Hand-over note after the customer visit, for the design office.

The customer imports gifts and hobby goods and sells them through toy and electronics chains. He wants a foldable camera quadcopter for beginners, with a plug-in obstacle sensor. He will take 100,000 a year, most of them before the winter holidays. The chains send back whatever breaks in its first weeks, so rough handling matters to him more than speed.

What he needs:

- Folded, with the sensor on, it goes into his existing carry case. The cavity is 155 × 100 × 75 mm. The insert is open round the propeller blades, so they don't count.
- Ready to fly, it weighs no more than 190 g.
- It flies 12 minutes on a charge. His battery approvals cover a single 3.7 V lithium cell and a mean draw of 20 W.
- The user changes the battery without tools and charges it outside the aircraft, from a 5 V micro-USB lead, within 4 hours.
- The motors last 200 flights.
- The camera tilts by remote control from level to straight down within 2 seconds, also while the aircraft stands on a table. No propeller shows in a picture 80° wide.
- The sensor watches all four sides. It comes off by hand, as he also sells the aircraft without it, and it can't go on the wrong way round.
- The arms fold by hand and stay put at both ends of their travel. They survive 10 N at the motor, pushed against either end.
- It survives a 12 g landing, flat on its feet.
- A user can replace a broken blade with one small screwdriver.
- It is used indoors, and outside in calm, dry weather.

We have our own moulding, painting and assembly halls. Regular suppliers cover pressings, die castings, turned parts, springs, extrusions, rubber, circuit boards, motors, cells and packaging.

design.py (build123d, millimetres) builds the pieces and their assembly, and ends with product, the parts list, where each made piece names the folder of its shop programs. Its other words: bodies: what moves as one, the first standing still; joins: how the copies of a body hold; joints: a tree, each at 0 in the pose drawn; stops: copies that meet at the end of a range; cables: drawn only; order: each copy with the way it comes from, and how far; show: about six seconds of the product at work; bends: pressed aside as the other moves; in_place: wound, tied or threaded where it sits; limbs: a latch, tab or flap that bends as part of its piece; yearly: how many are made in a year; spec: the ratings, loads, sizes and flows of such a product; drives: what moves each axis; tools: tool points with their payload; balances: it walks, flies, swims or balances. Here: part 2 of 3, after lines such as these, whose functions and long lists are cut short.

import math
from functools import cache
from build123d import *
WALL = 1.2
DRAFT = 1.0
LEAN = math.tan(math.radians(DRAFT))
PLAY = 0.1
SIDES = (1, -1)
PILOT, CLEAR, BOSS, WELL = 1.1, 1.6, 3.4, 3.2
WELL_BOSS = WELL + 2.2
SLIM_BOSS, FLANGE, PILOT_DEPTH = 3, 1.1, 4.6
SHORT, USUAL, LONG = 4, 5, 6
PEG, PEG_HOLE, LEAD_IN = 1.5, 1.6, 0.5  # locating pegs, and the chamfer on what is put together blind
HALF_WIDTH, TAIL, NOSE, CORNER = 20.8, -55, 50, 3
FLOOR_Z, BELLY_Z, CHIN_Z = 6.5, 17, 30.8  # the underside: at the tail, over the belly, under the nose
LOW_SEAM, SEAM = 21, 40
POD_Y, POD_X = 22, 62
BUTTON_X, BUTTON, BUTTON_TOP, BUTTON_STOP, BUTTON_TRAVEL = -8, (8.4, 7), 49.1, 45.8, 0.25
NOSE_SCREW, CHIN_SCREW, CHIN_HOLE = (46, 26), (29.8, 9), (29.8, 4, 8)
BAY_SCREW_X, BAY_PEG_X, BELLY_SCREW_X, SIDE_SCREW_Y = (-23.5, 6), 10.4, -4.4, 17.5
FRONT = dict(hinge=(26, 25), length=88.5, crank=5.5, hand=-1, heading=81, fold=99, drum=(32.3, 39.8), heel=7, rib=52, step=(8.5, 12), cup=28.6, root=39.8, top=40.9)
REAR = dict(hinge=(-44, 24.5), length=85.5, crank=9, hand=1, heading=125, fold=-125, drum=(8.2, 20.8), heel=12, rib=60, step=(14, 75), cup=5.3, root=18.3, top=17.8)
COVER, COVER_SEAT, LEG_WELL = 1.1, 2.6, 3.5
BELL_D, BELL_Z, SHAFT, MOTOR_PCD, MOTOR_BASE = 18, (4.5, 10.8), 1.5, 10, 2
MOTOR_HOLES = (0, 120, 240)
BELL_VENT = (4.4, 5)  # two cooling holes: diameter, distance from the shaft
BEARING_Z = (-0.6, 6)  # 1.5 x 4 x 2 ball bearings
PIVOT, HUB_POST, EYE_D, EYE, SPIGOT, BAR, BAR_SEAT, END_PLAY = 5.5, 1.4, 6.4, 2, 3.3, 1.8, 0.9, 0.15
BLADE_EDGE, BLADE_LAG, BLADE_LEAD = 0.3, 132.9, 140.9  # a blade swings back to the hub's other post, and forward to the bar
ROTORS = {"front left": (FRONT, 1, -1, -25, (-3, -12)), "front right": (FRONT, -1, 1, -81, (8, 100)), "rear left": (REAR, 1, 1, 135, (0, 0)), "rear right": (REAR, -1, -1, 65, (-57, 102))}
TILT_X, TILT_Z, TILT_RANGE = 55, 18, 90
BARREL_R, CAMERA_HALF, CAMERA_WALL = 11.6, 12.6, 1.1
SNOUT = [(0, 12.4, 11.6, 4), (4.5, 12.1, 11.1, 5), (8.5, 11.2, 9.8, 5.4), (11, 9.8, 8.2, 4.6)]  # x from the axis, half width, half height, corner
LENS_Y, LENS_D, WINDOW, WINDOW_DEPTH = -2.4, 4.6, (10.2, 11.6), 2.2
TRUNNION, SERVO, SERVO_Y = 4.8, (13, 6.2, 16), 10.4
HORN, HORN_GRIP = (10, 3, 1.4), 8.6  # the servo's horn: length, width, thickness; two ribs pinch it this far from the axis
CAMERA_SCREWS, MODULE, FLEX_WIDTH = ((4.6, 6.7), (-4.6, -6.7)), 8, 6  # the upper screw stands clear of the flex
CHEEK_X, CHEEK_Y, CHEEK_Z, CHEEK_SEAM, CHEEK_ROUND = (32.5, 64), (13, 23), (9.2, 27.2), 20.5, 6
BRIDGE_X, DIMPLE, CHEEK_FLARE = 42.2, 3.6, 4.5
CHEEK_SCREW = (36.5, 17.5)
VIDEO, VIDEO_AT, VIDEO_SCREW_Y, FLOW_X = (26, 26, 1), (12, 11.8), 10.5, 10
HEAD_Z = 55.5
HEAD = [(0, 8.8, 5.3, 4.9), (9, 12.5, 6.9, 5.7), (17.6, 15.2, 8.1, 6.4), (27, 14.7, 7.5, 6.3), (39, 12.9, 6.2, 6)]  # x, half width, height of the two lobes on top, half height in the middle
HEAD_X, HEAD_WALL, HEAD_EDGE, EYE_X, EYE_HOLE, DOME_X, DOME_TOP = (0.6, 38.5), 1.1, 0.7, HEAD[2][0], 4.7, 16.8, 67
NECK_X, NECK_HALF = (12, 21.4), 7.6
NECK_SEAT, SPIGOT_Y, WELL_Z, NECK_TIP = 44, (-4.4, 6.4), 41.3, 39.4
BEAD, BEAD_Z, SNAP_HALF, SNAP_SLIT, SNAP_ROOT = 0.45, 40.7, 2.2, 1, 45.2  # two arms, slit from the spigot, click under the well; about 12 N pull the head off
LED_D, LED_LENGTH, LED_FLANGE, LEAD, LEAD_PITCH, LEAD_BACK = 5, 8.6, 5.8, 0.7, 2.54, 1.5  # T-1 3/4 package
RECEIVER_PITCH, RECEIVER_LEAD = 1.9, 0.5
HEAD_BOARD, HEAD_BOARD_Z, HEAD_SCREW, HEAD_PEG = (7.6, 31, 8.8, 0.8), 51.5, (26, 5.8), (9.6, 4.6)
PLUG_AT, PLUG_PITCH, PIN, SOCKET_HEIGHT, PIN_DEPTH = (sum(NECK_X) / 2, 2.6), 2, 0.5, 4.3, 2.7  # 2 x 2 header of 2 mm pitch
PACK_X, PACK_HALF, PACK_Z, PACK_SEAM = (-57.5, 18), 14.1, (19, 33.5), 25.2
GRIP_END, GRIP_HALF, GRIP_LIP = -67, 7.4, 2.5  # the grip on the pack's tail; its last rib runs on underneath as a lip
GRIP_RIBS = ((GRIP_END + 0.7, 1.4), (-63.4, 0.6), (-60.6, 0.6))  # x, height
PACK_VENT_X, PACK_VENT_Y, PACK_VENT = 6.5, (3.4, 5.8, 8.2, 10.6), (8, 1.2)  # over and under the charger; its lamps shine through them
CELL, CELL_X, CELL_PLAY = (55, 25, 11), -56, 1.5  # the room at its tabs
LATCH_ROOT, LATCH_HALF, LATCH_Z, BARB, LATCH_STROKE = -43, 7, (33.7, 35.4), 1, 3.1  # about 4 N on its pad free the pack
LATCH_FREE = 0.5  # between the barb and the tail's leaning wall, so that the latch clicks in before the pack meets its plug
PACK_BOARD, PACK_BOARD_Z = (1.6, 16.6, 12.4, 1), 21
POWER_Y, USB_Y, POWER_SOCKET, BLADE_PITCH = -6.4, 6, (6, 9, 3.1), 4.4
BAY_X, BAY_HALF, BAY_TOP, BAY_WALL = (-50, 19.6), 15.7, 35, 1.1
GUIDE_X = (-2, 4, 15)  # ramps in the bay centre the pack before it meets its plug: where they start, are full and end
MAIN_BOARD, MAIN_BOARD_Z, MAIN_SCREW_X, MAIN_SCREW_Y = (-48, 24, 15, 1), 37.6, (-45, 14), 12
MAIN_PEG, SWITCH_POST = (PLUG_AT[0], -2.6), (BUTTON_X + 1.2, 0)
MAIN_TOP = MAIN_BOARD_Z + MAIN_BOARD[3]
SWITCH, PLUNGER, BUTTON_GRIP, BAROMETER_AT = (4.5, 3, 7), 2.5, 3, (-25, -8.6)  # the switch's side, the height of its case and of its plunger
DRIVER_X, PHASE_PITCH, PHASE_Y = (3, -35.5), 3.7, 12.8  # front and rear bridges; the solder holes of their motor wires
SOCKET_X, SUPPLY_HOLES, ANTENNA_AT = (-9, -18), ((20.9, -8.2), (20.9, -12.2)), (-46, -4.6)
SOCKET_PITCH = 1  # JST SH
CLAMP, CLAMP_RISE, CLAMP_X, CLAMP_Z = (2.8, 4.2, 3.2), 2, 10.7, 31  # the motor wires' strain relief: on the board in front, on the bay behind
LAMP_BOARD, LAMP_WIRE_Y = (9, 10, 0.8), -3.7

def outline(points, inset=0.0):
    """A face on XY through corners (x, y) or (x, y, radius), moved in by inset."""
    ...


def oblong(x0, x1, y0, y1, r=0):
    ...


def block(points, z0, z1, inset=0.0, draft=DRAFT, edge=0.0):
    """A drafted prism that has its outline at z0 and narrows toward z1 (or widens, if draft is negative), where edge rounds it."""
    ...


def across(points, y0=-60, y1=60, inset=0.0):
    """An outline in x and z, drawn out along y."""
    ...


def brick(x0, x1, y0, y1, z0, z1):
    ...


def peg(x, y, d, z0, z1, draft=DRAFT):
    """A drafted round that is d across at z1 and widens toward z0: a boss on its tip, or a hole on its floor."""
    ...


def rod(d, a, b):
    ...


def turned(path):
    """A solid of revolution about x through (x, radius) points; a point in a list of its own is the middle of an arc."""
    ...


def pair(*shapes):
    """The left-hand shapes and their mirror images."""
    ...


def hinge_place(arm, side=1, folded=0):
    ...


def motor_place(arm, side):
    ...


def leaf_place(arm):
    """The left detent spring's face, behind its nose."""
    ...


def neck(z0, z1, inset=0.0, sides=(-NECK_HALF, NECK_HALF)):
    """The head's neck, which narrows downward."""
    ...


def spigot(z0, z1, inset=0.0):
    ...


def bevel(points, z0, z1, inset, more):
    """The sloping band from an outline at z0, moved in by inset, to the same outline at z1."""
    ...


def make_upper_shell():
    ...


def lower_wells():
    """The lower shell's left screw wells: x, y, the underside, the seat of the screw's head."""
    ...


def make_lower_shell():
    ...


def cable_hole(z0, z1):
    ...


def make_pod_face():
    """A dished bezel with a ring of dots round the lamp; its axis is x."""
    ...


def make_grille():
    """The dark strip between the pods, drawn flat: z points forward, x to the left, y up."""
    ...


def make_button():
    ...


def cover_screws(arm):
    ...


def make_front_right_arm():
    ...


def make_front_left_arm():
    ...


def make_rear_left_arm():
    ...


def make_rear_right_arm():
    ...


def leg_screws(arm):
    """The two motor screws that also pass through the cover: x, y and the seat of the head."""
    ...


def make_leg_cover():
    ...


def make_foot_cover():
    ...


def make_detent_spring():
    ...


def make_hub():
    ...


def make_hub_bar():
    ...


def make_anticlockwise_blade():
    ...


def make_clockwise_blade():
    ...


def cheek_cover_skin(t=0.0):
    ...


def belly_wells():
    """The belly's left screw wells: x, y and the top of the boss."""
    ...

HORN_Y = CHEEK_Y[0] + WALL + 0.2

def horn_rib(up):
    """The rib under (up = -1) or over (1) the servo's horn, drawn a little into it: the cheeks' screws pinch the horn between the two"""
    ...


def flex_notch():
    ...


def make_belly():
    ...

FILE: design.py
def dimple():
    """The sham screw on the left cheek's nose."""
    up, out = math.radians(38), math.radians(22)
    normal = Vector(math.cos(out) * math.cos(up), math.sin(out), math.cos(out) * math.sin(up))
    centre = Vector(CHEEK_X[1] - 7.2 + (7 - CHEEK_ROUND) * math.cos(up), CHEEK_Y[1] - CHEEK_ROUND, CHEEK_Z[1] - 7 + (7 - CHEEK_ROUND) * math.sin(up)) + normal * CHEEK_ROUND
    shape = turned([(-0.15, 0), (-0.25, 0.6), (-0.62, 1.1), (-0.62, DIMPLE / 2 - 0.35), (0.3, DIMPLE / 2 + 0.5), (1, DIMPLE / 2 + 0.5)])
    return Plane(centre, x_dir=normal, z_dir=normal.cross(Vector(0, 1, 0))) * shape


@cache
def make_cheek_cover():
    with BuildPart() as cover:
        add(cheek_cover_skin())
        add(cheek_cover_skin(WALL), mode=Mode.SUBTRACT)
        add(brick(0, 90, -40, 40, 0, CHEEK_SEAM), mode=Mode.SUBTRACT)
        add(pair(dimple()), mode=Mode.SUBTRACT)
        # Bosses, cable hole and a notch for the flex
        for feature in pair(peg(*CHEEK_SCREW, BOSS, CHEEK_Z[1], CHEEK_SEAM), peg(*CHIN_SCREW, BOSS, CHIN_Z, CHIN_Z - 4.2)):
            add(feature & cheek_cover_skin(WALL / 2))
        add(horn_rib(1) & (cheek_cover_skin(WALL / 2) - brick(0, 90, -40, 40, 0, CHEEK_SEAM) + brick(0, 90, HORN_Y, 40, 0, CHEEK_SEAM)))
        add([block(oblong(TILT_X - 1.5, TILT_X + 1.5, CHEEK_Y[0] + 0.1, CHEEK_Y[0] + 1.1), CHEEK_SEAM + 0.5, TILT_Z + TRUNNION / 2, draft=0)])  # holds the output down in its saddle
        add(pair(peg(*CHEEK_SCREW, PILOT, CHEEK_SEAM, CHEEK_SEAM + PILOT_DEPTH, 0.5), peg(*CHIN_SCREW, PILOT, CHIN_Z - 5, CHIN_Z + 0.1, 0.5)), mode=Mode.SUBTRACT)
        add([cable_hole(CHIN_Z - 2, CHIN_Z + 1), flex_notch()], mode=Mode.SUBTRACT)
    return cover.part


# The camera's pieces are drawn about the tilt axis, with z along the line of sight, x to the left and y up.
CAMERA_PLACE = Plane((TILT_X, 0, TILT_Z), x_dir=(0, 1, 0), z_dir=(1, 0, 0)).location


def camera_window(t):
    a, b = WINDOW[0] / 2, WINDOW[1] / 2
    return block(oblong(LENS_Y - a, LENS_Y + a, -b, b, 2), SNOUT[-1][0] + 0.5, SNOUT[-1][0] - WINDOW_DEPTH - t, -t, 14)


@cache
def camera_front_skin(t=0.0):
    rows = [(-0.5 * bool(t), *SNOUT[0][1:]), *SNOUT[1:-1], (SNOUT[-1][0] - t, SNOUT[-1][1] + t * 0.45, SNOUT[-1][2] + t * 0.55, SNOUT[-1][3])]
    return Solid.make_loft([(Pos(0, 0, z) * outline(oblong(-a, a, -b, b, r), t)).outer_wire() for z, a, b, r in rows]) - camera_window(t)


@cache
def camera_back_skin(t=0.0):
    barrel = rod(2 * (BARREL_R - t), (t - SNOUT[0][1], 0, 0), (SNOUT[0][1] - t, 0, 0))
    barrel = barrel.fillet(SNOUT[0][3] - 0.4 - t, barrel.edges().filter_by(GeomType.CIRCLE))
    return barrel & block(oblong(-SNOUT[0][1], SNOUT[0][1], -20, 20), 0.5 * bool(t), -15, t + 0.02)


def camera_bores():
    return [rod(TRUNNION - 1.9, (-17, 0, 0), (-10, 0, 0)), rod(TRUNNION - 0.6, (10, 0, 0), (17, 0, 0))]


def flex_slot():
    return brick(LENS_Y - FLEX_WIDTH / 2 - 0.3, LENS_Y + FLEX_WIDTH / 2 + 0.3, BARREL_R - 2, BARREL_R + 1, -0.7, 1)


def camera_half(skin, up):
    """A half of the housing with its half of the hollow trunnion and of the hole for the servo's output."""
    with BuildPart() as half:
        add(skin())
        add(skin(CAMERA_WALL), mode=Mode.SUBTRACT)
        add([rod(TRUNNION, (-CHEEK_Y[0] - 2, 0, 0), (-11.9, 0, 0)), rod(TRUNNION + 2.4, (-CAMERA_HALF - 0.2, 0, 0), (-11.9, 0, 0)), rod(TRUNNION + 4, (11.9, 0, 0), (CAMERA_HALF + 0.2, 0, 0))])
        add([*camera_bores(), brick(-20, 20, -20, 20, 0, -20 * up)], mode=Mode.SUBTRACT)
    return half.part


@cache
def make_camera_front():
    floor = SNOUT[-1][0] - WINDOW_DEPTH
    with BuildPart() as front:
        add(camera_half(camera_front_skin, 1))
        # Screw bosses, and a rib that bears on the servo
        for feature in [peg(x, y, BOSS - 0.2, 12, 0) for x, y in CAMERA_SCREWS] + [block(oblong(6.4, 7.5, -2.5, 2.5), SERVO[1] / 2 + 0.05, 12, draft=-0.5)]:
            add(feature & camera_front_skin(CAMERA_WALL / 2))
        # A square nest that sets the module level
        seat, half = floor - CAMERA_WALL, MODULE / 2
        nest = block(oblong(LENS_Y - half - 1.2, LENS_Y + half + 1.2, -half - 1.2, half + 1.2, 1.2), seat + 0.3, seat - 2.2)
        add(nest - block(oblong(LENS_Y - half, LENS_Y + half, -half, half), seat, seat - 3, draft=-2))
        add([peg(x, y, PILOT, 0, PILOT_DEPTH, 0.5) for x, y in CAMERA_SCREWS] + [peg(LENS_Y, 0, LENS_D + PLAY, floor - 2, floor + 1, 0)], mode=Mode.SUBTRACT)
    return front.part


@cache
def make_camera_back():
    near, side = SERVO_Y - SERVO[2], SERVO[1] / 2 + 0.05
    with BuildPart() as back:
        add(camera_half(camera_back_skin, -1))
        # Screw wells, ribs that clamp the servo, a notch for the flex
        ribs = [block(oblong(x - 0.55, x + 0.55, s * side, s * 13), 0, -13, draft=-0.5) for x, _ in CAMERA_SCREWS for s in SIDES] + [block(oblong(near - 1.2, near - 0.1, -2, 2), -3, -13, draft=-0.5)]
        for feature in ribs + [peg(x, y, WELL_BOSS, -13, 0) for x, y in CAMERA_SCREWS]:
            add(feature & camera_back_skin(CAMERA_WALL / 2))
        add([h for x, y in CAMERA_SCREWS for h in (peg(x, y, WELL, -14, -FLANGE, 0.6), peg(x, y, CLEAR, -2, 1, 0))], mode=Mode.SUBTRACT)
        add(flex_slot(), mode=Mode.SUBTRACT)
    return back.part


# Obstacle head

def head_section(x, half, side, middle, t):
    """Two round flanks, with the top and the underside dished between them."""
    centre, r, low = half - side, side - t, middle - t
    lean = 2 * math.atan((side - middle) / centre)
    y, z = centre - r * math.sin(lean), r * math.cos(lean)
    spots = [(x, a, HEAD_Z + b) for a, b in ((y, -z), (half - t, 0), (y, z), (0, low), (-y, z), (t - half, 0), (-y, -z), (0, -low), (y, -z))]
    return Wire([Edge.make_three_point_arc(*spots[k:k + 3]) for k in range(0, 8, 2)])


@cache
def head_skin(up, t=0.0):
    """The head's upper (up = 1) or lower (-1) half, or what lies t inside it."""
    pillow = Solid.make_loft([head_section(x, half, lobe if up > 0 else middle + 0.1, middle, t) for x, half, lobe, middle in HEAD])
    half = (pillow & block(oblong(*HEAD_X, -20, 20), HEAD_Z - up * bool(t), HEAD_Z + 10 * up, t)).solid()
    rim = [e for e in half.faces().sort_by(Axis.X)[-1].edges() if abs(e.center().Z - HEAD_Z) > 0.01]
    return half if t else half.fillet(HEAD_EDGE, rim)


def emitter_places():
    """Each emitter's flange, with z along its beam and y up."""
    tips = [((HEAD_X[1] - 0.3, 0), (1, 0)), ((EYE_X, HEAD[2][1]), (0, 1)), ((HEAD_X[0] + 0.3, 0), (-1, 0)), ((EYE_X, -HEAD[2][1]), (0, -1))]
    return [Plane((x - LED_LENGTH * u, y - LED_LENGTH * v, HEAD_Z), x_dir=(-v, u, 0), z_dir=(u, v, 0)).location for (x, y), (u, v) in tips]


def eye_holes():
    return [place * peg(0, 0, EYE_HOLE, LED_LENGTH - 2, LED_LENGTH + 2, 0) for place in emitter_places()]


def head_half(up):
    with BuildPart() as half:
        add(head_skin(up))
        add(head_skin(up, HEAD_WALL), mode=Mode.SUBTRACT)
        add(eye_holes(), mode=Mode.SUBTRACT)
    return half.part


def dome_well(grow=0.0):
    """The well that the receiver stands in: its floor takes a blow on the dome, and its wall keeps the emitters' light off"""
    return peg(DOME_X, 0, LED_FLANGE + PLAY + 2 * grow, DOME_TOP, DOME_TOP - LED_LENGTH - grow)


@cache
def make_head_top():
    seat = HEAD_BOARD_Z + HEAD_BOARD[3]
    with BuildPart() as top:
        add(head_half(1))
        for feature in [*pair(peg(*HEAD_SCREW, BOSS - 0.2, 64, seat)), dome_well(HEAD_WALL)]:
            add(feature & (head_skin(1, HEAD_WALL / 2) + brick(20, 32, -9, 9, 50, HEAD_Z)))
        add(pair(peg(*HEAD_SCREW, PILOT, seat, seat + PILOT_DEPTH, 0.5)) + [dome_well()], mode=Mode.SUBTRACT)
        add([peg(x, y, 1, HEAD_Z, DOME_TOP, 0) for x, y in receiver_leads()], mode=Mode.SUBTRACT)
    return top.part


def neck_room(t):
    """What lies t inside the neck and its spigot."""
    return [neck(NECK_SEAT + t, 51, t), spigot(NECK_TIP - 1, 51, t)]


def snap_slits():
    """The slits on both sides of the spigot's two arms."""
    return pair(*(brick(x - 1.5, x + 1.5, SNAP_HALF, SNAP_HALF + SNAP_SLIT, NECK_TIP - 1, SNAP_ROOT) for x in NECK_X))


@cache
def make_head_bottom():
    with BuildPart() as bottom:
        add(head_half(-1))
        add(neck(NECK_SEAT, 50) - head_skin(-1, HEAD_WALL / 2))
        # The spigot with its lead-in, and a bead on each of its arms
        add([spigot(NECK_TIP + 0.9, NECK_SEAT + 0.5), bevel(oblong(*NECK_X, *SPIGOT_Y, 1.2), NECK_TIP + 0.9, NECK_TIP, (50 - NECK_TIP - 0.9) * LEAN, LEAD_IN)])
        for s, x in zip((-1, 1), NECK_X):
            wall = x - s * (50 - WELL_Z) * LEAN
            add(across([(wall - s * 0.7, NECK_TIP), (wall - s * 0.3, NECK_TIP), (wall + s * BEAD, BEAD_Z), (wall - s * 0.1, WELL_Z + 0.35), (wall - s * 0.7, WELL_Z + 0.35)], -SNAP_HALF, SNAP_HALF))
        # Screw wells, and two pegs that place the board
        for feature in pair(peg(*HEAD_SCREW, WELL_BOSS, 47, HEAD_BOARD_Z, 0), peg(*HEAD_PEG, PEG + 1, 47, HEAD_BOARD_Z, 0)):
            add(feature & head_skin(-1, HEAD_WALL / 2))
        add(pair(peg(*HEAD_PEG, PEG - 0.1, HEAD_BOARD_Z, HEAD_BOARD_Z + 1.2, 2.5)))
        for room in [*neck_room(HEAD_WALL), *snap_slits(), *pair(peg(*HEAD_SCREW, WELL, 46, HEAD_BOARD_Z - FLANGE, 0), peg(*HEAD_SCREW, CLEAR, 47, 53, 0))]:
            add(room, mode=Mode.SUBTRACT)
    return bottom.part


# Battery cartridge and its bay

def pack_skin(up, t=0.0):
    z = PACK_Z[1] - t * 0.85 if up > 0 else PACK_Z[0] + t * 0.85
    return block(oblong(*PACK_X, -PACK_HALF, PACK_HALF, 2.2), PACK_SEAM - up * bool(t), z, t - LEAN * bool(t), edge=1.5 - t)


def pack_grip():
    """The grip under the latch's pad, with ribs for finger and thumb; its rim stops the pressed latch well over the cell."""
    top, shapes = LATCH_Z[0] - LATCH_STROKE, []
    for x0, x1, proud, low in [(GRIP_END + 0.3, PACK_X[0] + 1, 0, PACK_Z[0])] + [(x - 0.7, x + 0.7, proud, PACK_Z[0] + (0.6 if k else -GRIP_LIP)) for k, (x, proud) in enumerate(GRIP_RIBS)]:
        shapes += [block(oblong(x0, x1, -GRIP_HALF - proud, GRIP_HALF + proud, 0.45 * bool(proud)), PACK_SEAM, z) for z in (low, top)]
    rear_wall = block(oblong(PACK_X[0], PACK_X[0] + WALL - 0.05, -LATCH_HALF - 0.85, LATCH_HALF + 0.85), PACK_SEAM, top)
    return [*shapes, rear_wall, block(oblong(PACK_X[0], PACK_X[0] + 2.5, -GRIP_HALF, GRIP_HALF), PACK_SEAM, PACK_Z[0])]


def grip_hollow():
    return block(oblong(GRIP_END + 1.5, PACK_X[0] - 0.15, WALL + 0.2 - GRIP_HALF, GRIP_HALF - WALL - 0.2), PACK_Z[0] + WALL, LATCH_Z[0], draft=-0.5)


def pack_vents(z):
    with BuildSketch(Plane.XY.offset(z)) as slots:
        with Locations(*((PACK_VENT_X, y) for y in PACK_VENT_Y)):
            SlotOverall(*PACK_VENT)
    return slots.sketch


def pack_windows():
    return [brick(PACK_X[1] - 2, PACK_X[1] + 1, y - w / 2, y + w / 2, PACK_BOARD_Z + PACK_BOARD[3] - 0.1, PACK_SEAM + 2) for y, w in ((POWER_Y, POWER_SOCKET[1] + 0.3), (USB_Y, 8.4))]


@cache
def make_battery_tray():
    x0, x1, half, _ = PACK_BOARD
    floor, front = PACK_Z[0] + 0.7, CELL_X + CELL[0] + CELL_PLAY
    with BuildPart() as tray:
        add([pack_skin(-1), *pack_grip()])
        add([pack_skin(-1, WALL), grip_hollow()], mode=Mode.SUBTRACT)
        # Ledges under the board, and a rib between it and the cell
        add(pair(brick(x0, x1, half - 1, half + 0.8, floor, PACK_BOARD_Z)))
        add(brick(front, x0 - PLAY, -6, 6, floor, PACK_BOARD_Z + 0.9))
        add(pack_windows(), mode=Mode.SUBTRACT)
        extrude(pack_vents(PACK_Z[0] - 0.5), amount=2, mode=Mode.SUBTRACT)
    return tray.part


def latch_window():
    """The opening in the lid that the latch dips into."""
    return block(oblong(GRIP_END - 2, LATCH_ROOT + 0.15, -LATCH_HALF - 1.1, LATCH_HALF + 1.1), PACK_SEAM - 0.5, LATCH_Z[0])


@cache
def make_battery_lid():
    top, (under, over), tip = PACK_Z[1], LATCH_Z, GRIP_END
    catch = TAIL + WALL + (over - LOW_SEAM) * LEAN + LATCH_FREE
    with BuildPart() as lid:
        add(pack_skin(1))
        add(pack_skin(1, WALL), mode=Mode.SUBTRACT)
        # The latch: a raised tongue with a barb that catches behind the upper shell's tail, and two ridges for the thumb
        add(across([(tip, under), (LATCH_ROOT, under), (LATCH_ROOT, top - 0.5), (LATCH_ROOT + 9, top - 0.5), (LATCH_ROOT + 9, top), (LATCH_ROOT + 1.5, over), (tip, over)], -LATCH_HALF, LATCH_HALF))
        add(latch_window(), mode=Mode.SUBTRACT)
        add(across([(catch, over - 0.5), (catch + 3.5, over - 0.5), (catch + 3.5, over), (catch + 0.5, over + BARB), (catch, over + BARB)], -LATCH_HALF, LATCH_HALF))
        add([across([(x, over - 0.5), (x + 1.6, over - 0.5), (x + 1.5, over + 1, 0.4), (x + 0.1, over + 1, 0.4)], -LATCH_HALF, LATCH_HALF) for x in (tip + 0.2, tip + 3.2)])
        # Tongues that line the lid up in the tray and hold the board down
        inner = PACK_HALF - WALL - PLAY
        x0, x1 = PACK_BOARD[0] + 5, PACK_BOARD[0] + 8
        add(pair(block(oblong(x0, x1, inner - 1.1, inner + 0.4), PACK_SEAM, top - 0.6, draft=-0.5), block(oblong(x0, x1, inner - 1.1, inner), PACK_SEAM, PACK_BOARD_Z + PACK_BOARD[3] + 0.05, draft=0.5)))
        extrude(pack_vents(top - 1.5), amount=2, mode=Mode.SUBTRACT)
    return lid.part


def bay_skin(t=0.0):
    return block(oblong(BAY_X[0] - 3, BAY_X[1], -BAY_HALF, BAY_HALF), LOW_SEAM - bool(t), BAY_TOP - t, t - LEAN * bool(t))


def bay_mouth():
    return block(oblong(-70, BAY_X[0], -20, 20), LOW_SEAM - 1, 40, draft=-DRAFT)


def plug_notch():
    return block(oblong(BAY_X[1] - 2, BAY_X[1] + 1, POWER_Y - 4.13, POWER_Y + 4.13), LOW_SEAM - 1, PACK_SEAM + 0.1)


def main_screws():
    return [(x, s * MAIN_SCREW_Y) for x in MAIN_SCREW_X for s in SIDES]


@cache
def make_battery_bay():
    with BuildPart() as bay:
        add(bay_skin())
        add([bay_skin(BAY_WALL), bay_mouth()], mode=Mode.SUBTRACT)
        # Ears for its screws; the front ones sit on the shell's pegs
        add(pair(*(block(oblong(x - 2.4, end, BAY_HALF - 0.6, SIDE_SCREW_Y + 1.8), LOW_SEAM, LOW_SEAM + 1.1, draft=0) for x, end in zip(BAY_SCREW_X, (BAY_SCREW_X[0] + 2.4, BAY_PEG_X + 2)))))
        add(pair(peg(BAY_PEG_X, SIDE_SCREW_Y, PEG_HOLE, 20, 24, 0)), mode=Mode.SUBTRACT)
        # Ramps on the sides and under the roof
        (start, full, end), side, roof = GUIDE_X, PACK_HALF + 0.14, BAY_TOP - BAY_WALL
        add(pair(block([(start - 2, BAY_HALF - 0.75), (full, side), (end, side), (end, BAY_HALF - 0.75)], LOW_SEAM, roof + 0.3, draft=-0.5),
                 across([(start - 2, roof + 0.15), (full, PACK_Z[1] + PLAY), (end - 4, PACK_Z[1] + PLAY), (end - 4, roof + 0.15)], 10, 11.1)))
        # Bosses for the main board, posts that back it under the switch and the head's socket, and a peg that places it
        add([peg(x, y, BOSS, BAY_TOP - 0.2, MAIN_BOARD_Z, 0) for x, y in main_screws()] + [peg(*SWITCH_POST, 2, BAY_TOP - 0.2, MAIN_BOARD_Z, 0)])
        add([peg(*MAIN_PEG, PEG + 1, BAY_TOP - 0.2, MAIN_BOARD_Z, 0), peg(*MAIN_PEG, PEG - 0.1, MAIN_BOARD_Z, MAIN_TOP + 0.2, 2.5)])
        add([peg(x, y, PILOT, MAIN_BOARD_Z + 0.1, BAY_TOP - 2, 0.5) for x, y in main_screws()] + pair(*(peg(x, SIDE_SCREW_Y, CLEAR, 20, 24, 0) for x in BAY_SCREW_X)), mode=Mode.SUBTRACT)
        # Windows that let the battery's heat out, the way for its latch, and the notch for its plug
        with BuildSketch(Plane.XY.offset(BAY_TOP - 2)):
            with Locations((-15, 0)), GridLocations(17, 0, 3, 1):
                RectangleRounded(13, 17, 2)
            with Locations((LATCH_ROOT, 0)):
                Rectangle(20, 2 * LATCH_HALF + 1.6)
        extrude(amount=3, mode=Mode.SUBTRACT)
        add(plug_notch(), mode=Mode.SUBTRACT)
    return bay.part


# Circuit boards

def board(x0, x1, half, thick, holes, corner=1.5):
    with BuildPart() as plate:
        with BuildSketch():
            with Locations(((x0 + x1) / 2, 0)):
                RectangleRounded(x1 - x0, 2 * half, corner)
            for x, y, d in holes:
                with Locations((x, y)):
                    Circle(d / 2, mode=Mode.SUBTRACT)
        extrude(amount=thick)
    return plate.part


def emitter_leads():
    """The lead holes of the four emitters, in pairs."""
    return [[tuple((place * Pos(s * LEAD_PITCH / 2, 0, -LEAD_BACK)).position)[:2] for s in SIDES] for place in emitter_places()]


def receiver_leads():
    return [(DOME_X + k * RECEIVER_PITCH, 0) for k in (-1, 0, 1)]


def plug_pins():
    return [(PLUG_AT[0] + u * PLUG_PITCH / 2, PLUG_AT[1] + v * PLUG_PITCH / 2) for u in SIDES for v in SIDES]


@cache
def make_main_board():
    return board(*MAIN_BOARD, [(x, y, 1.7) for x, y in main_screws()] + [(*MAIN_PEG, PEG_HOLE)] + [(x, y, PIN + 0.3) for x, y in plug_pins()])


@cache
def make_head_board():
    holes = [(x, s * y, d) for (x, y), d in ((HEAD_SCREW, 1.7), (HEAD_PEG, PEG_HOLE)) for s in SIDES] + [(x, y, LEAD + 0.1) for leads in emitter_leads() for x, y in leads]
    return board(*HEAD_BOARD, holes + [(x, y, RECEIVER_LEAD + 0.1) for x, y in receiver_leads()] + [(x, y, PIN + 0.1) for x, y in plug_pins()])


@cache
def make_battery_board():
    return board(*PACK_BOARD, [], 1)


@cache
def make_lamp_board():
    return board(-LAMP_BOARD[0] / 2, LAMP_BOARD[0] / 2, LAMP_BOARD[1] / 2, LAMP_BOARD[2], [(s * LEAD_PITCH / 2, 0, LEAD + 0.1) for s in SIDES], 1.5)


# Bought parts

@cache
def make_motor_base():
    with BuildPart() as base:
        with BuildSketch():
            Circle(6.8)
            with PolarLocations(MOTOR_PCD / 2, 3, MOTOR_HOLES[0]):
                Circle(0.8, mode=Mode.SUBTRACT)
            with Locations((-6.6, 0)):
                Rectangle(3, 3.6, mode=Mode.SUBTRACT)
        extrude(amount=MOTOR_BASE)
        add(peg(0, 0, 5.2, BEARING_Z[0], BEARING_Z[1] + 2, 0))
        add([peg(0, 0, 3, -2, 9, 0), *(peg(0, 0, 4, z, z + 2, 0) for z in BEARING_Z)], mode=Mode.SUBTRACT)
    return base.part


@cache
def make_motor_bearing():
    with BuildPart() as bearing:
        with BuildSketch():
            Circle(2)
            Circle(SHAFT / 2 + 0.02, mode=Mode.SUBTRACT)
        extrude(amount=2)
    return bearing.part


@cache
def make_motor_stator():
    """Nine wound teeth on a 15 x 3 stack"""
    with BuildPart() as stator:
        with BuildSketch(Plane.XY.offset(4.3)):
            Circle(7.5)
            Circle(6.9, mode=Mode.SUBTRACT)
            with PolarLocations(7.2, 9, 20):
                Rectangle(1.4, 1.2, mode=Mode.SUBTRACT)
            with PolarLocations(5, 9):
                Rectangle(4.2, 1.2)
            Circle(3.5)
            Circle(2.6, mode=Mode.SUBTRACT)
        extrude(amount=3)
        with BuildSketch(Plane.XY.offset(3.6)):
            with PolarLocations(5.3, 9):
                RectangleRounded(2.7, 2.6, 0.5)
        extrude(amount=4.4)
    return stator.part


@cache
def make_motor_bell():
    low, high = BELL_Z
    with BuildPart() as bell:
        add(peg(0, 0, BELL_D, low, high, 0))
        chamfer(bell.edges().group_by(Axis.Z)[-1], 0.3)
        add(peg(0, 0, BELL_D - 1, low, high - 1.5, 0), mode=Mode.SUBTRACT)
        # Twelve magnets, the shaft with its collar and clip, tapped holes for the blade screws
        with BuildSketch(Plane.XY.offset(low)):
            with PolarLocations(8.1, 12):
                Rectangle(0.85, 3.2)
        extrude(amount=3.2)
        add([peg(0, 0, SHAFT, BEARING_Z[0] - 0.9, high + 2, 0), peg(0, 0, 2.4, BEARING_Z[1] + 2.05, high - 1, 0), peg(0, 0, 2.6, BEARING_Z[0] - 0.45, BEARING_Z[0] - 0.05, 0)])
        add([peg(s * PIVOT, 0, 1.6, high - 2, high + 1, 0) for s in SIDES] + [peg(0, s * BELL_VENT[1], BELL_VENT[0], high - 2, high + 1, 0) for s in SIDES], mode=Mode.SUBTRACT)
    return bell.part


def pan_screw(d, length, head, height, point):
    with BuildPart() as screw:
        with BuildSketch(Plane.XZ):
            Polygon((0, -length), (d / 2 - point / 2, -length), (d / 2, point - length), (d / 2, 0), (head / 2, 0), (head / 2, height * 0.5), (head * 0.33, height), (0, height), align=None)
        revolve(axis=Axis.Z)
        with BuildSketch(Plane.XY.offset(height)):
            Rectangle(head * 0.5, 0.35)
            Rectangle(0.35, head * 0.5)
        extrude(amount=-height * 0.6, mode=Mode.SUBTRACT)
    return screw.part


@cache
def make_tapping_screw(length):
    return pan_screw(1.4, length, 2.7, 1.16, 1.1)


@cache
def make_machine_screw(length):
    return pan_screw(1.6, length, 3.2, 1.3, 0.2)


def diode(leads, places=(-LEAD_PITCH / 2, LEAD_PITCH / 2)):
    """A 5 mm package on its flange at z = 0, with a lead through the given points at each place along x."""
    r = LED_D / 2
    with BuildPart() as part:
        add(Rot(0, -90, 0) * turned([(0, LED_FLANGE / 2), (1, LED_FLANGE / 2), (1, r), (LED_LENGTH - r, r), [(LED_LENGTH - r + r * math.sqrt(0.5), r * math.sqrt(0.5))], (LED_LENGTH, 0)]))
        add([rod(d, (x, *a), (x, *b)) for x in places for d, a, b in leads])
    return part.part


@cache
def make_lamp():
    return diode([(LEAD, (0, 0), (0, -1.6))])


@cache
def make_emitter():
    return diode([(LEAD - 0.15, (0, 0), (0, -LEAD_BACK)), (LEAD, (0.4, -LEAD_BACK), (HEAD_BOARD_Z - HEAD_Z - 0.3, -LEAD_BACK))])


@cache
def make_receiver():
    return diode([(RECEIVER_LEAD, (0, 0), (0, HEAD_BOARD_Z - 0.6 - DOME_TOP + LED_LENGTH))], [x - DOME_X for x, _ in receiver_leads()])


@cache
def make_head_plug():
    """A header with long pointed pins, which give sideways to find the socket"""
    (x, y), tip = PLUG_AT, MAIN_TOP + SOCKET_HEIGHT - PIN_DEPTH
    with BuildPart() as plug:
        add(brick(x - PLUG_PITCH, x + PLUG_PITCH, y - PLUG_PITCH, y + PLUG_PITCH, HEAD_BOARD_Z - 1.5, HEAD_BOARD_Z))
        add([pin for at in plug_pins() for pin in (peg(*at, PIN, tip + 0.4, HEAD_BOARD_Z + 1.4, 0), Solid.make_cone(0.08, PIN / 2, 0.4, Plane((*at, tip))))])
    return plug.part


@cache
def make_head_socket():
    """Its funnels gather the pins from 0.7 mm aside"""
    (x, y), top, half = PLUG_AT, MAIN_TOP + SOCKET_HEIGHT, PLUG_PITCH + 0.1
    with BuildPart() as socket:
        add(brick(x - half, x + half, y - half, y + half, MAIN_TOP, top))
        add([peg(*at, PIN, MAIN_BOARD_Z - 0.8, MAIN_TOP, 0) for at in plug_pins()])
        add([hole for at in plug_pins() for hole in (peg(*at, PIN, top - PIN_DEPTH - 0.6, top, 0), peg(*at, PIN, top, top - 0.9, 34))], mode=Mode.SUBTRACT)
    return socket.part


@cache
def make_switch_case():
    with BuildPart() as case:
        add(brick(BUTTON_X - SWITCH[0] / 2, BUTTON_X + SWITCH[0] / 2, -SWITCH[0] / 2, SWITCH[0] / 2, MAIN_TOP, MAIN_TOP + SWITCH[1]))
        add(peg(BUTTON_X, 0, PLUNGER + 0.1, MAIN_TOP + 1, MAIN_TOP + 4, 0), mode=Mode.SUBTRACT)
    return case.part


@cache
def make_switch_plunger():
    with BuildPart() as plunger:
        add(peg(BUTTON_X, 0, PLUNGER, MAIN_TOP + 1 + BUTTON_TRAVEL, MAIN_TOP + SWITCH[2], 0))
    return plunger.part


@cache
def make_barometer_foam():
    x, y = BAROMETER_AT
    with BuildPart() as foam:
        add(brick(x - 2.6, x + 2.6, y - 2.6, y + 2.6, MAIN_TOP, MAIN_TOP + 2))
        add(brick(x - 1.7, x + 1.7, y - 1.7, y + 1.7, MAIN_TOP, MAIN_TOP + 1.3), mode=Mode.SUBTRACT)
    return foam.part

@cache
def make_wire_clamp():
    """A bead of adhesive round three wires that lie side by side along x"""
    with BuildPart() as clamp:
        add(block(oblong(-CLAMP[0] / 2, CLAMP[0] / 2, -CLAMP[1] / 2, CLAMP[1] / 2, 0.9), 0, CLAMP[2], draft=0, edge=0.6))
        with BuildSketch(Plane.YZ):
            with Locations((0, CLAMP_RISE)):
                SlotOverall(2.5, 0.9)
        extrude(amount=CLAMP[0], both=True, mode=Mode.SUBTRACT)
    return clamp.part


@cache
def make_servo_case():
    length, thick, height = SERVO
    with BuildPart() as case:
        add(Rot(0, 0, -90) * across([(-thick / 2, thick / 2, 1), (-thick / 2, thick / 2 - length, 1), (thick / 2, thick / 2 - length, 1), (thick / 2, thick / 2, 1)], SERVO_Y - height, SERVO_Y - 1.6))
        add(rod(thick - 0.2, (SERVO_Y - 2, 0, 0), (SERVO_Y + 0.6, 0, 0)))
        add(rod(3.06, (SERVO_Y - 4, 0, 0), (SERVO_Y + 1, 0, 0)), mode=Mode.SUBTRACT)
    return case.part


@cache
def make_servo_output():
    with BuildPart() as output:  # shaft and horn as one
        add(rod(3, (SERVO_Y - 3.95, 0, 0), (CHEEK_Y[0], 0, 0)))
        add(brick(CHEEK_Y[0], HORN_Y + HORN[2], -TRUNNION / 2, TRUNNION / 2, -TRUNNION / 2, TRUNNION / 2))
        add(brick(HORN_Y, HORN_Y + HORN[2], -HORN[1] / 2, HORN[1] / 2, -HORN[0], 0))
    return output.part


@cache
def make_camera_module():
    seat = SNOUT[-1][0] - WINDOW_DEPTH - CAMERA_WALL
    with BuildPart() as module:
        add(brick(LENS_Y - MODULE / 2, LENS_Y + MODULE / 2, -MODULE / 2, MODULE / 2, SERVO[1] / 2 + 0.4, seat))
        add(peg(LENS_Y, 0, LENS_D, seat, seat + CAMERA_WALL + 0.2, 0))
        add(Solid.make_cone(0.7, 1.6, 0.6, Plane((LENS_Y, 0, seat + CAMERA_WALL - 0.4))), mode=Mode.SUBTRACT)
    return module.part


@cache
def make_camera_flex():
    """The amber tail that comes out of the housing's seam and lies back over the barrel."""
    r = BARREL_R + 0.5
    with BuildPart() as flex:
        with BuildSketch(Plane.YZ.offset(LENS_Y - FLEX_WIDTH / 2)):
            with BuildLine():
                Polyline((BARREL_R - 1.8, 0), (r + 0.9, 0), (r + 1, -2.5), (r - 0.6, -5), (r - 0.8, -4.95), (r + 0.8, -2.45), (r + 0.7, -0.2), (BARREL_R - 1.8, -0.2), close=True)
            make_face()
        extrude(amount=FLEX_WIDTH)
    return flex.part


@cache
def make_flow_camera():
    floor = FLOOR_Z + 0.3 + WALL
    with BuildPart() as camera:
        add(brick(FLOW_X - 4, FLOW_X + 4, -4, 4, floor, floor + 2.8))
        add(peg(FLOW_X, 0, 5, floor, FLOOR_Z + 0.5, 0))
    return camera.part


@cache
def make_video_board():
    (x, z), (length, width, thick) = VIDEO_AT, VIDEO
    with BuildPart() as module:
        add(Pos(0, 0, z) * board(x - length / 2, x + length / 2, width / 2, thick, [(x, s * VIDEO_SCREW_Y, 1.7) for s in SIDES]))
        add([brick(x - 10, x + 4, -7, 7, z + thick, z + thick + 1.8), brick(x + 9, x + 12.5, LENS_Y - 4.5, LENS_Y + 4.5, z + thick, z + thick + 1.2), brick(x + 8.5, x + 12.5, 4, 10, z + thick, z + thick + 2.6)])
    return module.part


@cache
def make_cell():
    with BuildPart() as cell:
        add(brick(CELL_X, CELL_X + CELL[0], -CELL[1] / 2, CELL[1] / 2, PACK_Z[0] + WALL * 0.85, PACK_Z[0] + WALL * 0.85 + CELL[2]))
        fillet(cell.edges().filter_by(Axis.X), 2)
    return cell.part


def power_blades(x0, x1, grow=(0, 0)):
    """The two blades from x0 to x1, each end so much larger all round."""
    z = PACK_BOARD_Z + PACK_BOARD[3] + POWER_SOCKET[2] / 2
    return [Solid.make_loft([Wire.make_rect(2.6 + 2 * g, 0.6 + 2 * g, Plane((x, POWER_Y + s * BLADE_PITCH / 2, z), x_dir=(0, 1, 0), z_dir=(1, 0, 0))) for x, g in zip((x0, x1), grow)], ruled=True) for s in SIDES]


@cache
def make_power_socket():
    (length, width, height), z, face = POWER_SOCKET, PACK_BOARD_Z + PACK_BOARD[3], PACK_X[1] - 0.2
    with BuildPart() as socket:
        add(brick(face - length, face, POWER_Y - width / 2, POWER_Y + width / 2, z, z + height))
        add(power_blades(PACK_X[1] - 5, face) + power_blades(face - 1.2, face, (0, LEAD_IN)), mode=Mode.SUBTRACT)
    return socket.part


@cache
def make_power_plug():
    x, floor = BAY_X[1], BELLY_Z + WALL
    with BuildPart() as plug:
        add(brick(PACK_X[1], x + 1.6, POWER_Y - 5, POWER_Y + 5, floor, PACK_SEAM + 1))
        add(brick(x - BAY_WALL - 0.2, x + 0.1, POWER_Y - 6, POWER_Y + 6, LOW_SEAM - 0.1, 30) - brick(0, 30, POWER_Y - 4, POWER_Y + 4, 0, PACK_SEAM), mode=Mode.SUBTRACT)
        add(power_blades(PACK_X[1] - 4.5, PACK_X[1] - 3.9, (-0.2, 0)) + power_blades(PACK_X[1] - 3.9, x + 3.2))
    return plug.part


# Where the copies lie
UP, DOWN, AHEAD, ASTERN = [0, 0, 1], [0, 0, -1], [1, 0, 0], [-1, 0, 0]
FLIP = Rot(180, 0, 0)
BAR_Z = HUB_POST + EYE + END_PLAY


def arm_place(name):
    arm, side = ROTORS[name][:2]
    return hinge_place(arm, side)


def cover_place(name):
    arm, side = ROTORS[name][:2]
    return arm_place(name) * Pos(0, side * arm["hand"] * arm["crank"])


def stator_place(name):
    return motor_place(*ROTORS[name][:2])


def rotor_place(name):
    return Pos(stator_place(name).position) * Rot(0, 0, ROTORS[name][3])


def hub_place(name):
    return rotor_place(name) * Pos(0, 0, BELL_Z[1])


def blade_places(name):
    return [hub_place(name) * Rot(0, 0, 180 * k) * Pos(PIVOT, 0, HUB_POST + END_PLAY / 2) * Rot(0, 0, swing) for k, swing in enumerate(ROTORS[name][4])]


def pod_place(side, x):
    return Plane((x, side * POD_Y, SEAM), x_dir=(0, 1, 0), z_dir=AHEAD).location


def spring_place(name):
    arm, side = ROTORS[name][:2]
    x, y, z = leaf_place(arm)
    return Plane((x, side * y, z), x_dir=AHEAD, z_dir=(0, -side, 0)).location


def clamp_place(name):
    arm, side = ROTORS[name][:2]
    if arm is FRONT:
        return Pos(CLAMP_X, side * PHASE_Y, MAIN_TOP)
    return Plane((arm["hinge"][0], side * (BAY_HALF - (CLAMP_Z - LOW_SEAM) * LEAN), CLAMP_Z), x_dir=(0, -side * LEAN, 1), z_dir=(0, side, LEAN)).location


LAMP_X = POD_X + 0.4 - LED_LENGTH

if __name__ == "__main__":
    short_screw, screw, long_screw = (make_tapping_screw(length) for length in (SHORT, USUAL, LONG))
    assembly = Compound(children=[
        Location() * make_lower_shell(),  # Lower shell-1
        Location() * make_upper_shell(),  # Upper shell-1
        Location() * make_belly(),  # Belly-1
        Location() * make_cheek_cover(),  # Cheek cover-1
        Location() * make_battery_bay(),  # Battery bay-1
        Plane((NOSE - WALL + 0.1, 0, SEAM), x_dir=(0, 1, 0), z_dir=AHEAD).location * make_grille(),  # Nose grille-1
        *[Pos(0, s * POD_Y, SEAM) * make_pod_face() for s in SIDES],  # Pod face
        *[pod_place(s, LAMP_X) * make_lamp() for s in SIDES],  # Lamp
        *[pod_place(s, LAMP_X - LAMP_BOARD[2]) * make_lamp_board() for s in SIDES],  # Lamp board
        Location() * make_button(),  # Power button-1
        Pos(0, 0, MAIN_BOARD_Z) * make_main_board(),  # Main board-1
        Location() * make_switch_case(),  # Switch case-1
        Location() * make_switch_plunger(),  # Switch plunger-1
        Location() * make_head_socket(),  # Head socket-1
        Location() * make_barometer_foam(),  # Barometer foam-1
        Location() * make_power_plug(),  # Power plug-1
        Location() * make_video_board(),  # Video board-1
        Location() * make_flow_camera(),  # Flow camera-1
        *[spring_place(n) * make_detent_spring() for n in ROTORS],  # Detent spring
        arm_place("front left") * make_front_left_arm(),  # Front left arm-1
        arm_place("front right") * make_front_right_arm(),  # Front right arm-1
        arm_place("rear left") * make_rear_left_arm(),  # Rear left arm-1
        arm_place("rear right") * make_rear_right_arm(),  # Rear right arm-1
        *[cover_place(n) * make_leg_cover() for n in ROTORS if "front" in n],  # Leg cover
        *[cover_place(n) * make_foot_cover() for n in ROTORS if "rear" in n],  # Foot cover
        *[cover_place(n) * Pos(x, 0, z + COVER_SEAT - FLANGE) * FLIP * screw for n in ROTORS for x, _, z in cover_screws(ROTORS[n][0])],  # Cover screw
        *[stator_place(n) * make_motor_base() for n in ROTORS],  # Motor base
        *[stator_place(n) * make_motor_stator() for n in ROTORS],  # Motor stator
        *[stator_place(n) * Pos(0, 0, z) * make_motor_bearing() for n in ROTORS for z in BEARING_Z],  # Motor bearing
        *[rotor_place(n) * make_motor_bell() for n in ROTORS],  # Motor bell
        *[stator_place(n) * Pos(MOTOR_PCD / 2, 0, -WALL) * FLIP * make_machine_screw(3) for n in ROTORS],  # Motor screw
        *[cover_place(n) * Pos(seat) * FLIP * make_machine_screw(4) for n in ROTORS for seat in leg_screws(ROTORS[n][0])],  # Leg screw
        *[clamp_place(n) * make_wire_clamp() for n in ROTORS],  # Wire clamp
        *[hub_place(n) * make_hub() for n in ROTORS],  # Hub
        *[place * make_anticlockwise_blade() for n in ROTORS if ROTORS[n][2] > 0 for place in blade_places(n)],  # Anticlockwise blade
        *[place * make_clockwise_blade() for n in ROTORS if ROTORS[n][2] < 0 for place in blade_places(n)],  # Clockwise blade
        *[hub_place(n) * Pos(0, 0, BAR_Z) * make_hub_bar() for n in ROTORS],  # Hub bar
        *[hub_place(n) * Pos(s * PIVOT, 0, BAR_Z + BAR_SEAT) * make_machine_screw(6) for n in ROTORS for s in SIDES],  # Blade screw
        CAMERA_PLACE * make_camera_front(),  # Camera front-1
        CAMERA_PLACE * make_camera_back(),  # Camera back-1
        CAMERA_PLACE * make_camera_module(),  # Camera module-1
        CAMERA_PLACE * make_camera_flex(),  # Camera flex-1
        CAMERA_PLACE * make_servo_case(),  # Servo case-1
        CAMERA_PLACE * make_servo_output(),  # Servo output-1
        *[CAMERA_PLACE * Pos(x, y, -FLANGE) * FLIP * screw for x, y in CAMERA_SCREWS],  # Camera screw
        Location() * make_head_top(),  # Head top-1
        Location() * make_head_bottom(),  # Head bottom-1
        Pos(0, 0, HEAD_BOARD_Z) * make_head_board(),  # Head board-1
        *[place * make_emitter() for place in emitter_places()],  # Emitter
        Pos(DOME_X, 0, DOME_TOP - LED_LENGTH) * make_receiver(),  # Receiver-1
        Location() * make_head_plug(),  # Head plug-1
        *[Pos(HEAD_SCREW[0], s * HEAD_SCREW[1], HEAD_BOARD_Z - FLANGE) * FLIP * long_screw for s in SIDES],  # Head screw
        Location() * make_battery_tray(),  # Battery tray-1
        Location() * make_battery_lid(),  # Battery lid-1
        Location() * make_cell(),  # Cell-1
        Pos(0, 0, PACK_BOARD_Z) * make_battery_board(),  # Battery board-1
        Location() * make_power_socket(),  # Power socket-1
        *[Pos(x, s * y, seat) * FLIP * screw for x, y, _, seat in lower_wells() for s in SIDES],  # Shell screw
        *[Pos(x, s * y, z - FLANGE) * FLIP * screw for x, y, z in belly_wells() for s in SIDES],  # Belly screw
        *[Pos(CHIN_SCREW[0], s * CHIN_SCREW[1], CHIN_Z + WALL) * screw for s in SIDES],  # Chin screw
        *[Pos(x, s * SIDE_SCREW_Y, LOW_SEAM + FLANGE) * screw for x in BAY_SCREW_X for s in SIDES],  # Bay screw
        *[Pos(x, y, MAIN_TOP) * short_screw for x, y in main_screws()],  # Board screw
        *[Pos(VIDEO_AT[0], s * VIDEO_SCREW_Y, VIDEO_AT[1] + VIDEO[2]) * short_screw for s in SIDES],  # Video screw
    ])


def copies(piece, *numbers):
    return [f"{piece}-{k}" for k in numbers]


def put(names, way=None, travel=30):
    return {"put": [names] if isinstance(names, str) else names, **({"from": way, "travel": travel} if way else {})}


def made(name, material, finish, **more):
    return {name: {"folder": name.lower().replace(" ", "_"), "material": material, "finish": finish, **more}}


def bought(what, finish, material, grams, **more):
    return {"bought": what, "finish": finish, "material": material, "grams": grams, **more}


def tapped(x, y, z0, z1):
    return {"male": False, "d": 1.6, "pitch": 0.35, "from": [x, y, z0], "to": [x, y, z1]}


GREY, BLACK = "#8a8d90 paint", "#1a1b1c plastic"
MOTOR = "brushless outrunner motor 1503, 4000 rpm/V, 3.7 V, 4 A"
SERVO_UNIT, SWITCH_UNIT = "micro servo 2 g with horn, 5 V, 15 mN m", "tact switch 4.5 x 4.5 x 7, 1.6 N"
CAMERA_UNIT = "720p camera module 8 x 8 with flex tail, 3 V 0.3 W"
pieces = {}
for name in ("Lower shell", "Upper shell", "Belly", "Cheek cover", "Pod face", "Power button", "Camera front", "Camera back", "Head top", "Head bottom"):
    pieces |= made(name, "ABS", GREY)
for name in ("Front left arm", "Front right arm", "Rear left arm", "Rear right arm", "Leg cover", "Foot cover", "Battery tray", "Battery lid"):
    pieces |= made(name, "ABS", "#85888b plastic")
for name in ("Main board", "Head board", "Battery board", "Lamp board"):
    pieces |= made(name, "FR4", "#1f6b3a plastic")
pieces |= made("Battery bay", "ABS", BLACK) | made("Nose grille", "PC", "#3a3d40 plastic") | made("Hub", "PA6", BLACK) | made("Hub bar", "PA6", BLACK)
pieces |= made("Anticlockwise blade", "PP", "#707274 plastic") | made("Clockwise blade", "PP", "#707274 plastic")
pieces |= made("Detent spring", "stainless spring steel 301", "stainless steel", flexible=True)
for length, names in ((SHORT, ("Board", "Video")), (USUAL, ("Cover", "Camera", "Shell", "Belly", "Chin", "Bay")), (LONG, ("Head",))):
    pieces |= {f"{name} screw": {"bought": f"TAPPING 1.4x{length}"} for name in names}
pieces |= {
    "Motor screw": {"bought": "ISO7045 M1.6x3"}, "Leg screw": {"bought": "ISO7045 M1.6x4"}, "Blade screw": {"bought": "ISO7045 M1.6x6"},
    "Wire clamp": bought("bead of neutral-cure silicone adhesive", "white plastic", "silicone", 0.04),
    "Motor base": bought(MOTOR, "black paint", "aluminium", 0.9, threads=[tapped(MOTOR_PCD / 2 * math.cos(math.radians(a)), MOTOR_PCD / 2 * math.sin(math.radians(a)), 0, MOTOR_BASE) for a in MOTOR_HOLES]),
    "Motor stator": bought(MOTOR, "copper", "copper", 2.4), "Motor bearing": bought(MOTOR, "steel", "steel", 0.12),
    "Motor bell": bought(MOTOR, "nickel", "steel", 3, threads=[tapped(s * PIVOT, 0, BELL_Z[1], BELL_Z[1] - 1.5) for s in SIDES]),
    "Servo case": bought(SERVO_UNIT, BLACK, "ABS", 1.8), "Servo output": bought(SERVO_UNIT, "white plastic", "acetal", 0.2),
    "Camera module": bought(CAMERA_UNIT, "#0c0c10 plastic", "PC", 0.6), "Camera flex": bought(CAMERA_UNIT, "#c8781e plastic", "polyimide", 0.05, flexible=True),
    "Flow camera": bought("optical-flow camera module 8 x 8, 3 V 0.1 W", BLACK, "PC", 0.4),
    "Video board": bought("Wi-Fi video module 26 x 26 for two cameras, 5 V 1 W", "#1d4f9a plastic", "FR4", 2.8),
    "Lamp": bought("white LED 5 mm, 3 V 10 mA", "#c9ccce plastic", "epoxy", 0.25),
    "Emitter": bought("infrared LED 5 mm, 940 nm, 1.4 V 100 mA, leads bent", "#08080a plastic", "epoxy", 0.25),
    "Receiver": bought("infrared receiver module 38 kHz with amplifier, band-pass and AGC, 5 mm black dome, 3 leads, 3 V 1 mA", "#08080a plastic", "epoxy", 0.25),
    "Head plug": bought("board-to-board connector plug, 2 x 2 pins, 2 mm, 1 A", BLACK, "PA6", 0.2), "Head socket": bought("board-to-board connector socket, 2 x 2 contacts, 2 mm, 1 A", BLACK, "PA6", 0.1),
    "Switch case": bought(SWITCH_UNIT, "steel", "PA6", 0.1), "Switch plunger": bought(SWITCH_UNIT, BLACK, "PA6", 0.02),
    "Barometer foam": bought("self-adhesive open-cell foam cap 5 x 5", BLACK, "foam", 0.01),
    "Cell": bought("protected lithium polymer cell 11 x 25 x 55 with thermistor, 3.7 V 1300 mAh 15C, cut-off 20 A", "aluminium", "lithium polymer", 30),
    "Power socket": bought("battery blade socket, 2 poles, 15 A", BLACK, "PA6", 0.5), "Power plug": bought("battery blade plug, 2 poles, 15 A", BLACK, "PA6", 0.7),
}

bodies, joints, stops, drives, bends, arm_groups, propeller_steps = {"frame": ["Lower shell-1"]}, [], [], [], [], [], []
for k, (name, (arm, side, sense, heading, swings)) in enumerate(ROTORS.items(), 1):
    link, cover = f"{name.capitalize()} arm-1", f"Leg cover-{k}" if arm is FRONT else f"Foot cover-{k - 2}"
    motor = [f"Motor base-{k}", f"Motor stator-{k}", *copies("Motor bearing", 2 * k - 1, 2 * k)]
    motor_fixing, blade_fixing = [f"Motor screw-{k}"], copies("Blade screw", 2 * k - 1, 2 * k)
    cover_fixing = copies("Leg screw", 2 * k - 1, 2 * k) + copies("Cover screw", 2 * k - 1, 2 * k)
    blades = copies("Anticlockwise blade" if sense > 0 else "Clockwise blade", *((1, 2) if arm is FRONT else (3, 4)))
    bodies[f"{name} arm"] = [link, cover, *motor, *motor_fixing, *cover_fixing]
    bodies[f"{name} rotor"] = [f"Motor bell-{k}", f"Hub-{k}", f"Hub bar-{k}", *blade_fixing]
    joints.append({"name": f"{name} fold", "type": "hinge", "on": "frame", "moves": f"{name} arm", "at": list(arm_place(name).position + (0, 0, sum(arm["drum"]) / 2)),
                   "axis": [0, 0, math.copysign(1, side * arm["fold"])], "range": [0, abs(arm["fold"])], "holds_by": [f"Detent spring-{k}", link], "lifted": True})
    joints.append({"name": f"{name} rotor", "type": "hinge", "on": f"{name} arm", "moves": f"{name} rotor", "at": list(stator_place(name).position + (0, 0, BEARING_Z[1])), "axis": [0, 0, sense]})
    for j, (blade, place) in enumerate(zip(blades, blade_places(name)), 1):
        bodies[f"{name} blade {j}"] = [blade]
        lag, lead = -sense * BLADE_LAG - swings[j - 1], sense * BLADE_LEAD - swings[j - 1]
        joints.append({"name": f"{name} blade {j}", "type": "hinge", "on": f"{name} rotor", "moves": f"{name} blade {j}", "at": list(place.position + (0, 0, EYE / 2)), "axis": UP,
                       "range": sorted((lag, lead)), "after": {f"{name} blade {3 - j}": -swings[2 - j]}, "holds_by": "load"})
        stops += [{"joint": f"{name} blade {j}", "at": lag, "between": [blade, f"Hub-{k}"]}, {"joint": f"{name} blade {j}", "at": lead, "between": [blade, f"Hub bar-{k}"]}]
    stops += [{"joint": f"{name} fold", "at": at, "between": [link, "Lower shell-1"]} for at in (0, abs(arm["fold"]))]
    bends.append([f"Detent spring-{k}", link])
    # 2.4 mN m/A. A hover takes 0.5 N from each front rotor (8,500 rpm, 4 mN m, 1.8 A) and 0.3 N from each rear one.
    # Full throttle, with the cell's sag, gives 0.8 N at 3.7 V (10,700 rpm, 6.3 mN m, 2.8 A) and 1 N on a full cell (7.6 mN m, 3.4 A)
    drives.append({"joint": f"{name} rotor", "by": [f"Motor stator-{k}", f"Motor bell-{k}"], "rated": 0.005, "peak": 0.008, "speed": 66000, "brake": False})
    arm_groups.append({"group": f"{name} arm", "steps": [put(link), put([*motor, f"Motor bell-{k}"], UP), put(motor_fixing, DOWN), put(cover, DOWN), put(cover_fixing, DOWN)]})
    propeller_steps += [put(f"Hub-{k}", UP), put(blades, UP), put(f"Hub bar-{k}", UP), put(blade_fixing, UP)]


def stowed(name, toward):
    """The rotor's and blades' angles that lay both blades one way, this many degrees from the open arm's heading."""
    arm, side, sense, heading, swings = ROTORS[name]
    return {f"{name} rotor": sense * ((side * (arm["heading"] + toward) + 90 - heading + 180) % 360 - 180), f"{name} blade 1": -88 - swings[0], f"{name} blade 2": 88 - swings[1]}


# The rear arms fold first, and pass under the open front arms
for joint in joints:
    if joint["name"].endswith("fold"):
        name = joint["name"][:-5]
        rear = name.replace("front", "rear")
        joint["after"] = stowed(rear, 90) | ({f"{rear} fold": abs(REAR["fold"])} | stowed(name, -60) if name != rear else {})

bodies["camera"] = ["Camera front-1", "Camera back-1", "Camera module-1", "Camera flex-1", "Servo case-1", *copies("Camera screw", 1, 2)]
bodies["battery"] = ["Battery tray-1", "Battery lid-1", "Cell-1", "Battery board-1", "Power socket-1"]
# The button stands on the plunger by its socket, and its flange keeps it in the shell
bodies["button"] = ["Power button-1", "Switch plunger-1"]
LATCH_PRESS = 6.7
joints += [
    {"name": "camera tilt", "type": "hinge", "on": "frame", "moves": "camera", "at": [TILT_X, 0, TILT_Z], "axis": [0, 1, 0], "range": [0, TILT_RANGE]},
    {"name": "battery", "type": "slide", "on": "frame", "moves": "battery", "at": [PACK_X[0], 0, PACK_SEAM], "axis": ASTERN, "range": [0, 76], "comes_out": True,
     "after": {"latch": LATCH_PRESS}, "holds_by": ["Battery lid-1", "Upper shell-1"]},
    {"name": "button", "type": "slide", "on": "frame", "moves": "button", "at": [BUTTON_X, 0, BUTTON_STOP], "axis": DOWN, "range": [0, BUTTON_TRAVEL], "holds_by": ["Switch plunger-1", "Switch case-1"]},
]
stops += [{"joint": "battery", "at": 0, "between": ["Battery tray-1", "Power plug-1"]}, {"joint": "button", "at": BUTTON_TRAVEL, "between": ["Switch plunger-1", "Switch case-1"]}]
drives.append({"joint": "camera tilt", "by": ["Servo output-1", "Servo case-1"], "rated": 0.007, "peak": 0.015, "speed": 90, "brake": False})

# Rails and leads but for the camera's flex:
# VBAT, 3.7 V from the protected cell, 15 A at the peak: flat nickel tabs, battery board, blade socket and plug, two 20 AWG silicone leads, main board.
#   It feeds four three-phase bridges of six MOSFETs (5 A each); three thin-walled 26 AWG wires run from each through a clamp and its arm to the motor (3.4 A). The motors have no brake or encoder.
# 5 V from a step-up converter that the processor switches on, 0.4 A: the tilt servo (three cores), the video board (four cores) and two lamp boards (two wires each), which have a switch of their own to blink with.
#   The video board feeds and reads both cameras through their flexes.
# 3 V from the regulator, 0.15 A: processor, radio, inertial sensor, barometer, and the obstacle head through its four-pin plug.
# 5 V from the USB socket, 0.4 A: the charger on the battery board, which reads the cell's thermistor and has a red and a green lamp.
# The power button wakes the processor and puts it to sleep; that, or the handset's stop command, takes the throttle signals away, and the bridges switch off. A bridge whose rotor is blocked switches itself off.
def cable(d, colour, *runs):
    """A lead through runs of (body, points); at each point it heads from the point before to the one after."""
    spots = [(body, Vector(p)) for body, points in runs for p in points]
    heading = lambda k: sum(((b[1] - a[1]).normalized() for a, b in zip(spots[max(k - 1, 0):k + 1], spots[max(k, 1):k + 2])), Vector()).normalized()
    return {"d": d, "finish": f"{colour} plastic", "through": [[body, [round(v, 2) for v in p], [round(v, 3) for v in heading(k)]] for k, (body, p) in enumerate(spots)]}


def pin_offset(side, pin, pins):
    """How far a pin lies ahead of its socket's middle; the left sockets are turned half round, so their pin 1 is the foremost."""
    return side * ((pins + 1) / 2 - pin) * SOCKET_PITCH


def loom(colours, side, *runs):
    """Thin leads that lie side by side and part at the front socket on that side; the colours are in the order of its pins."""
    offsets = [pin_offset(side, pin, len(colours)) for pin in range(1, len(colours) + 1)]
    return [cable(0.5, colour, *((body, [Vector(p) + Vector(1, side, 1) * offset / 3 for p in points]) for body, points in runs), ("frame", into_socket(SOCKET_X[0] + offset, side)))
            for colour, offset in zip(colours, offsets)]
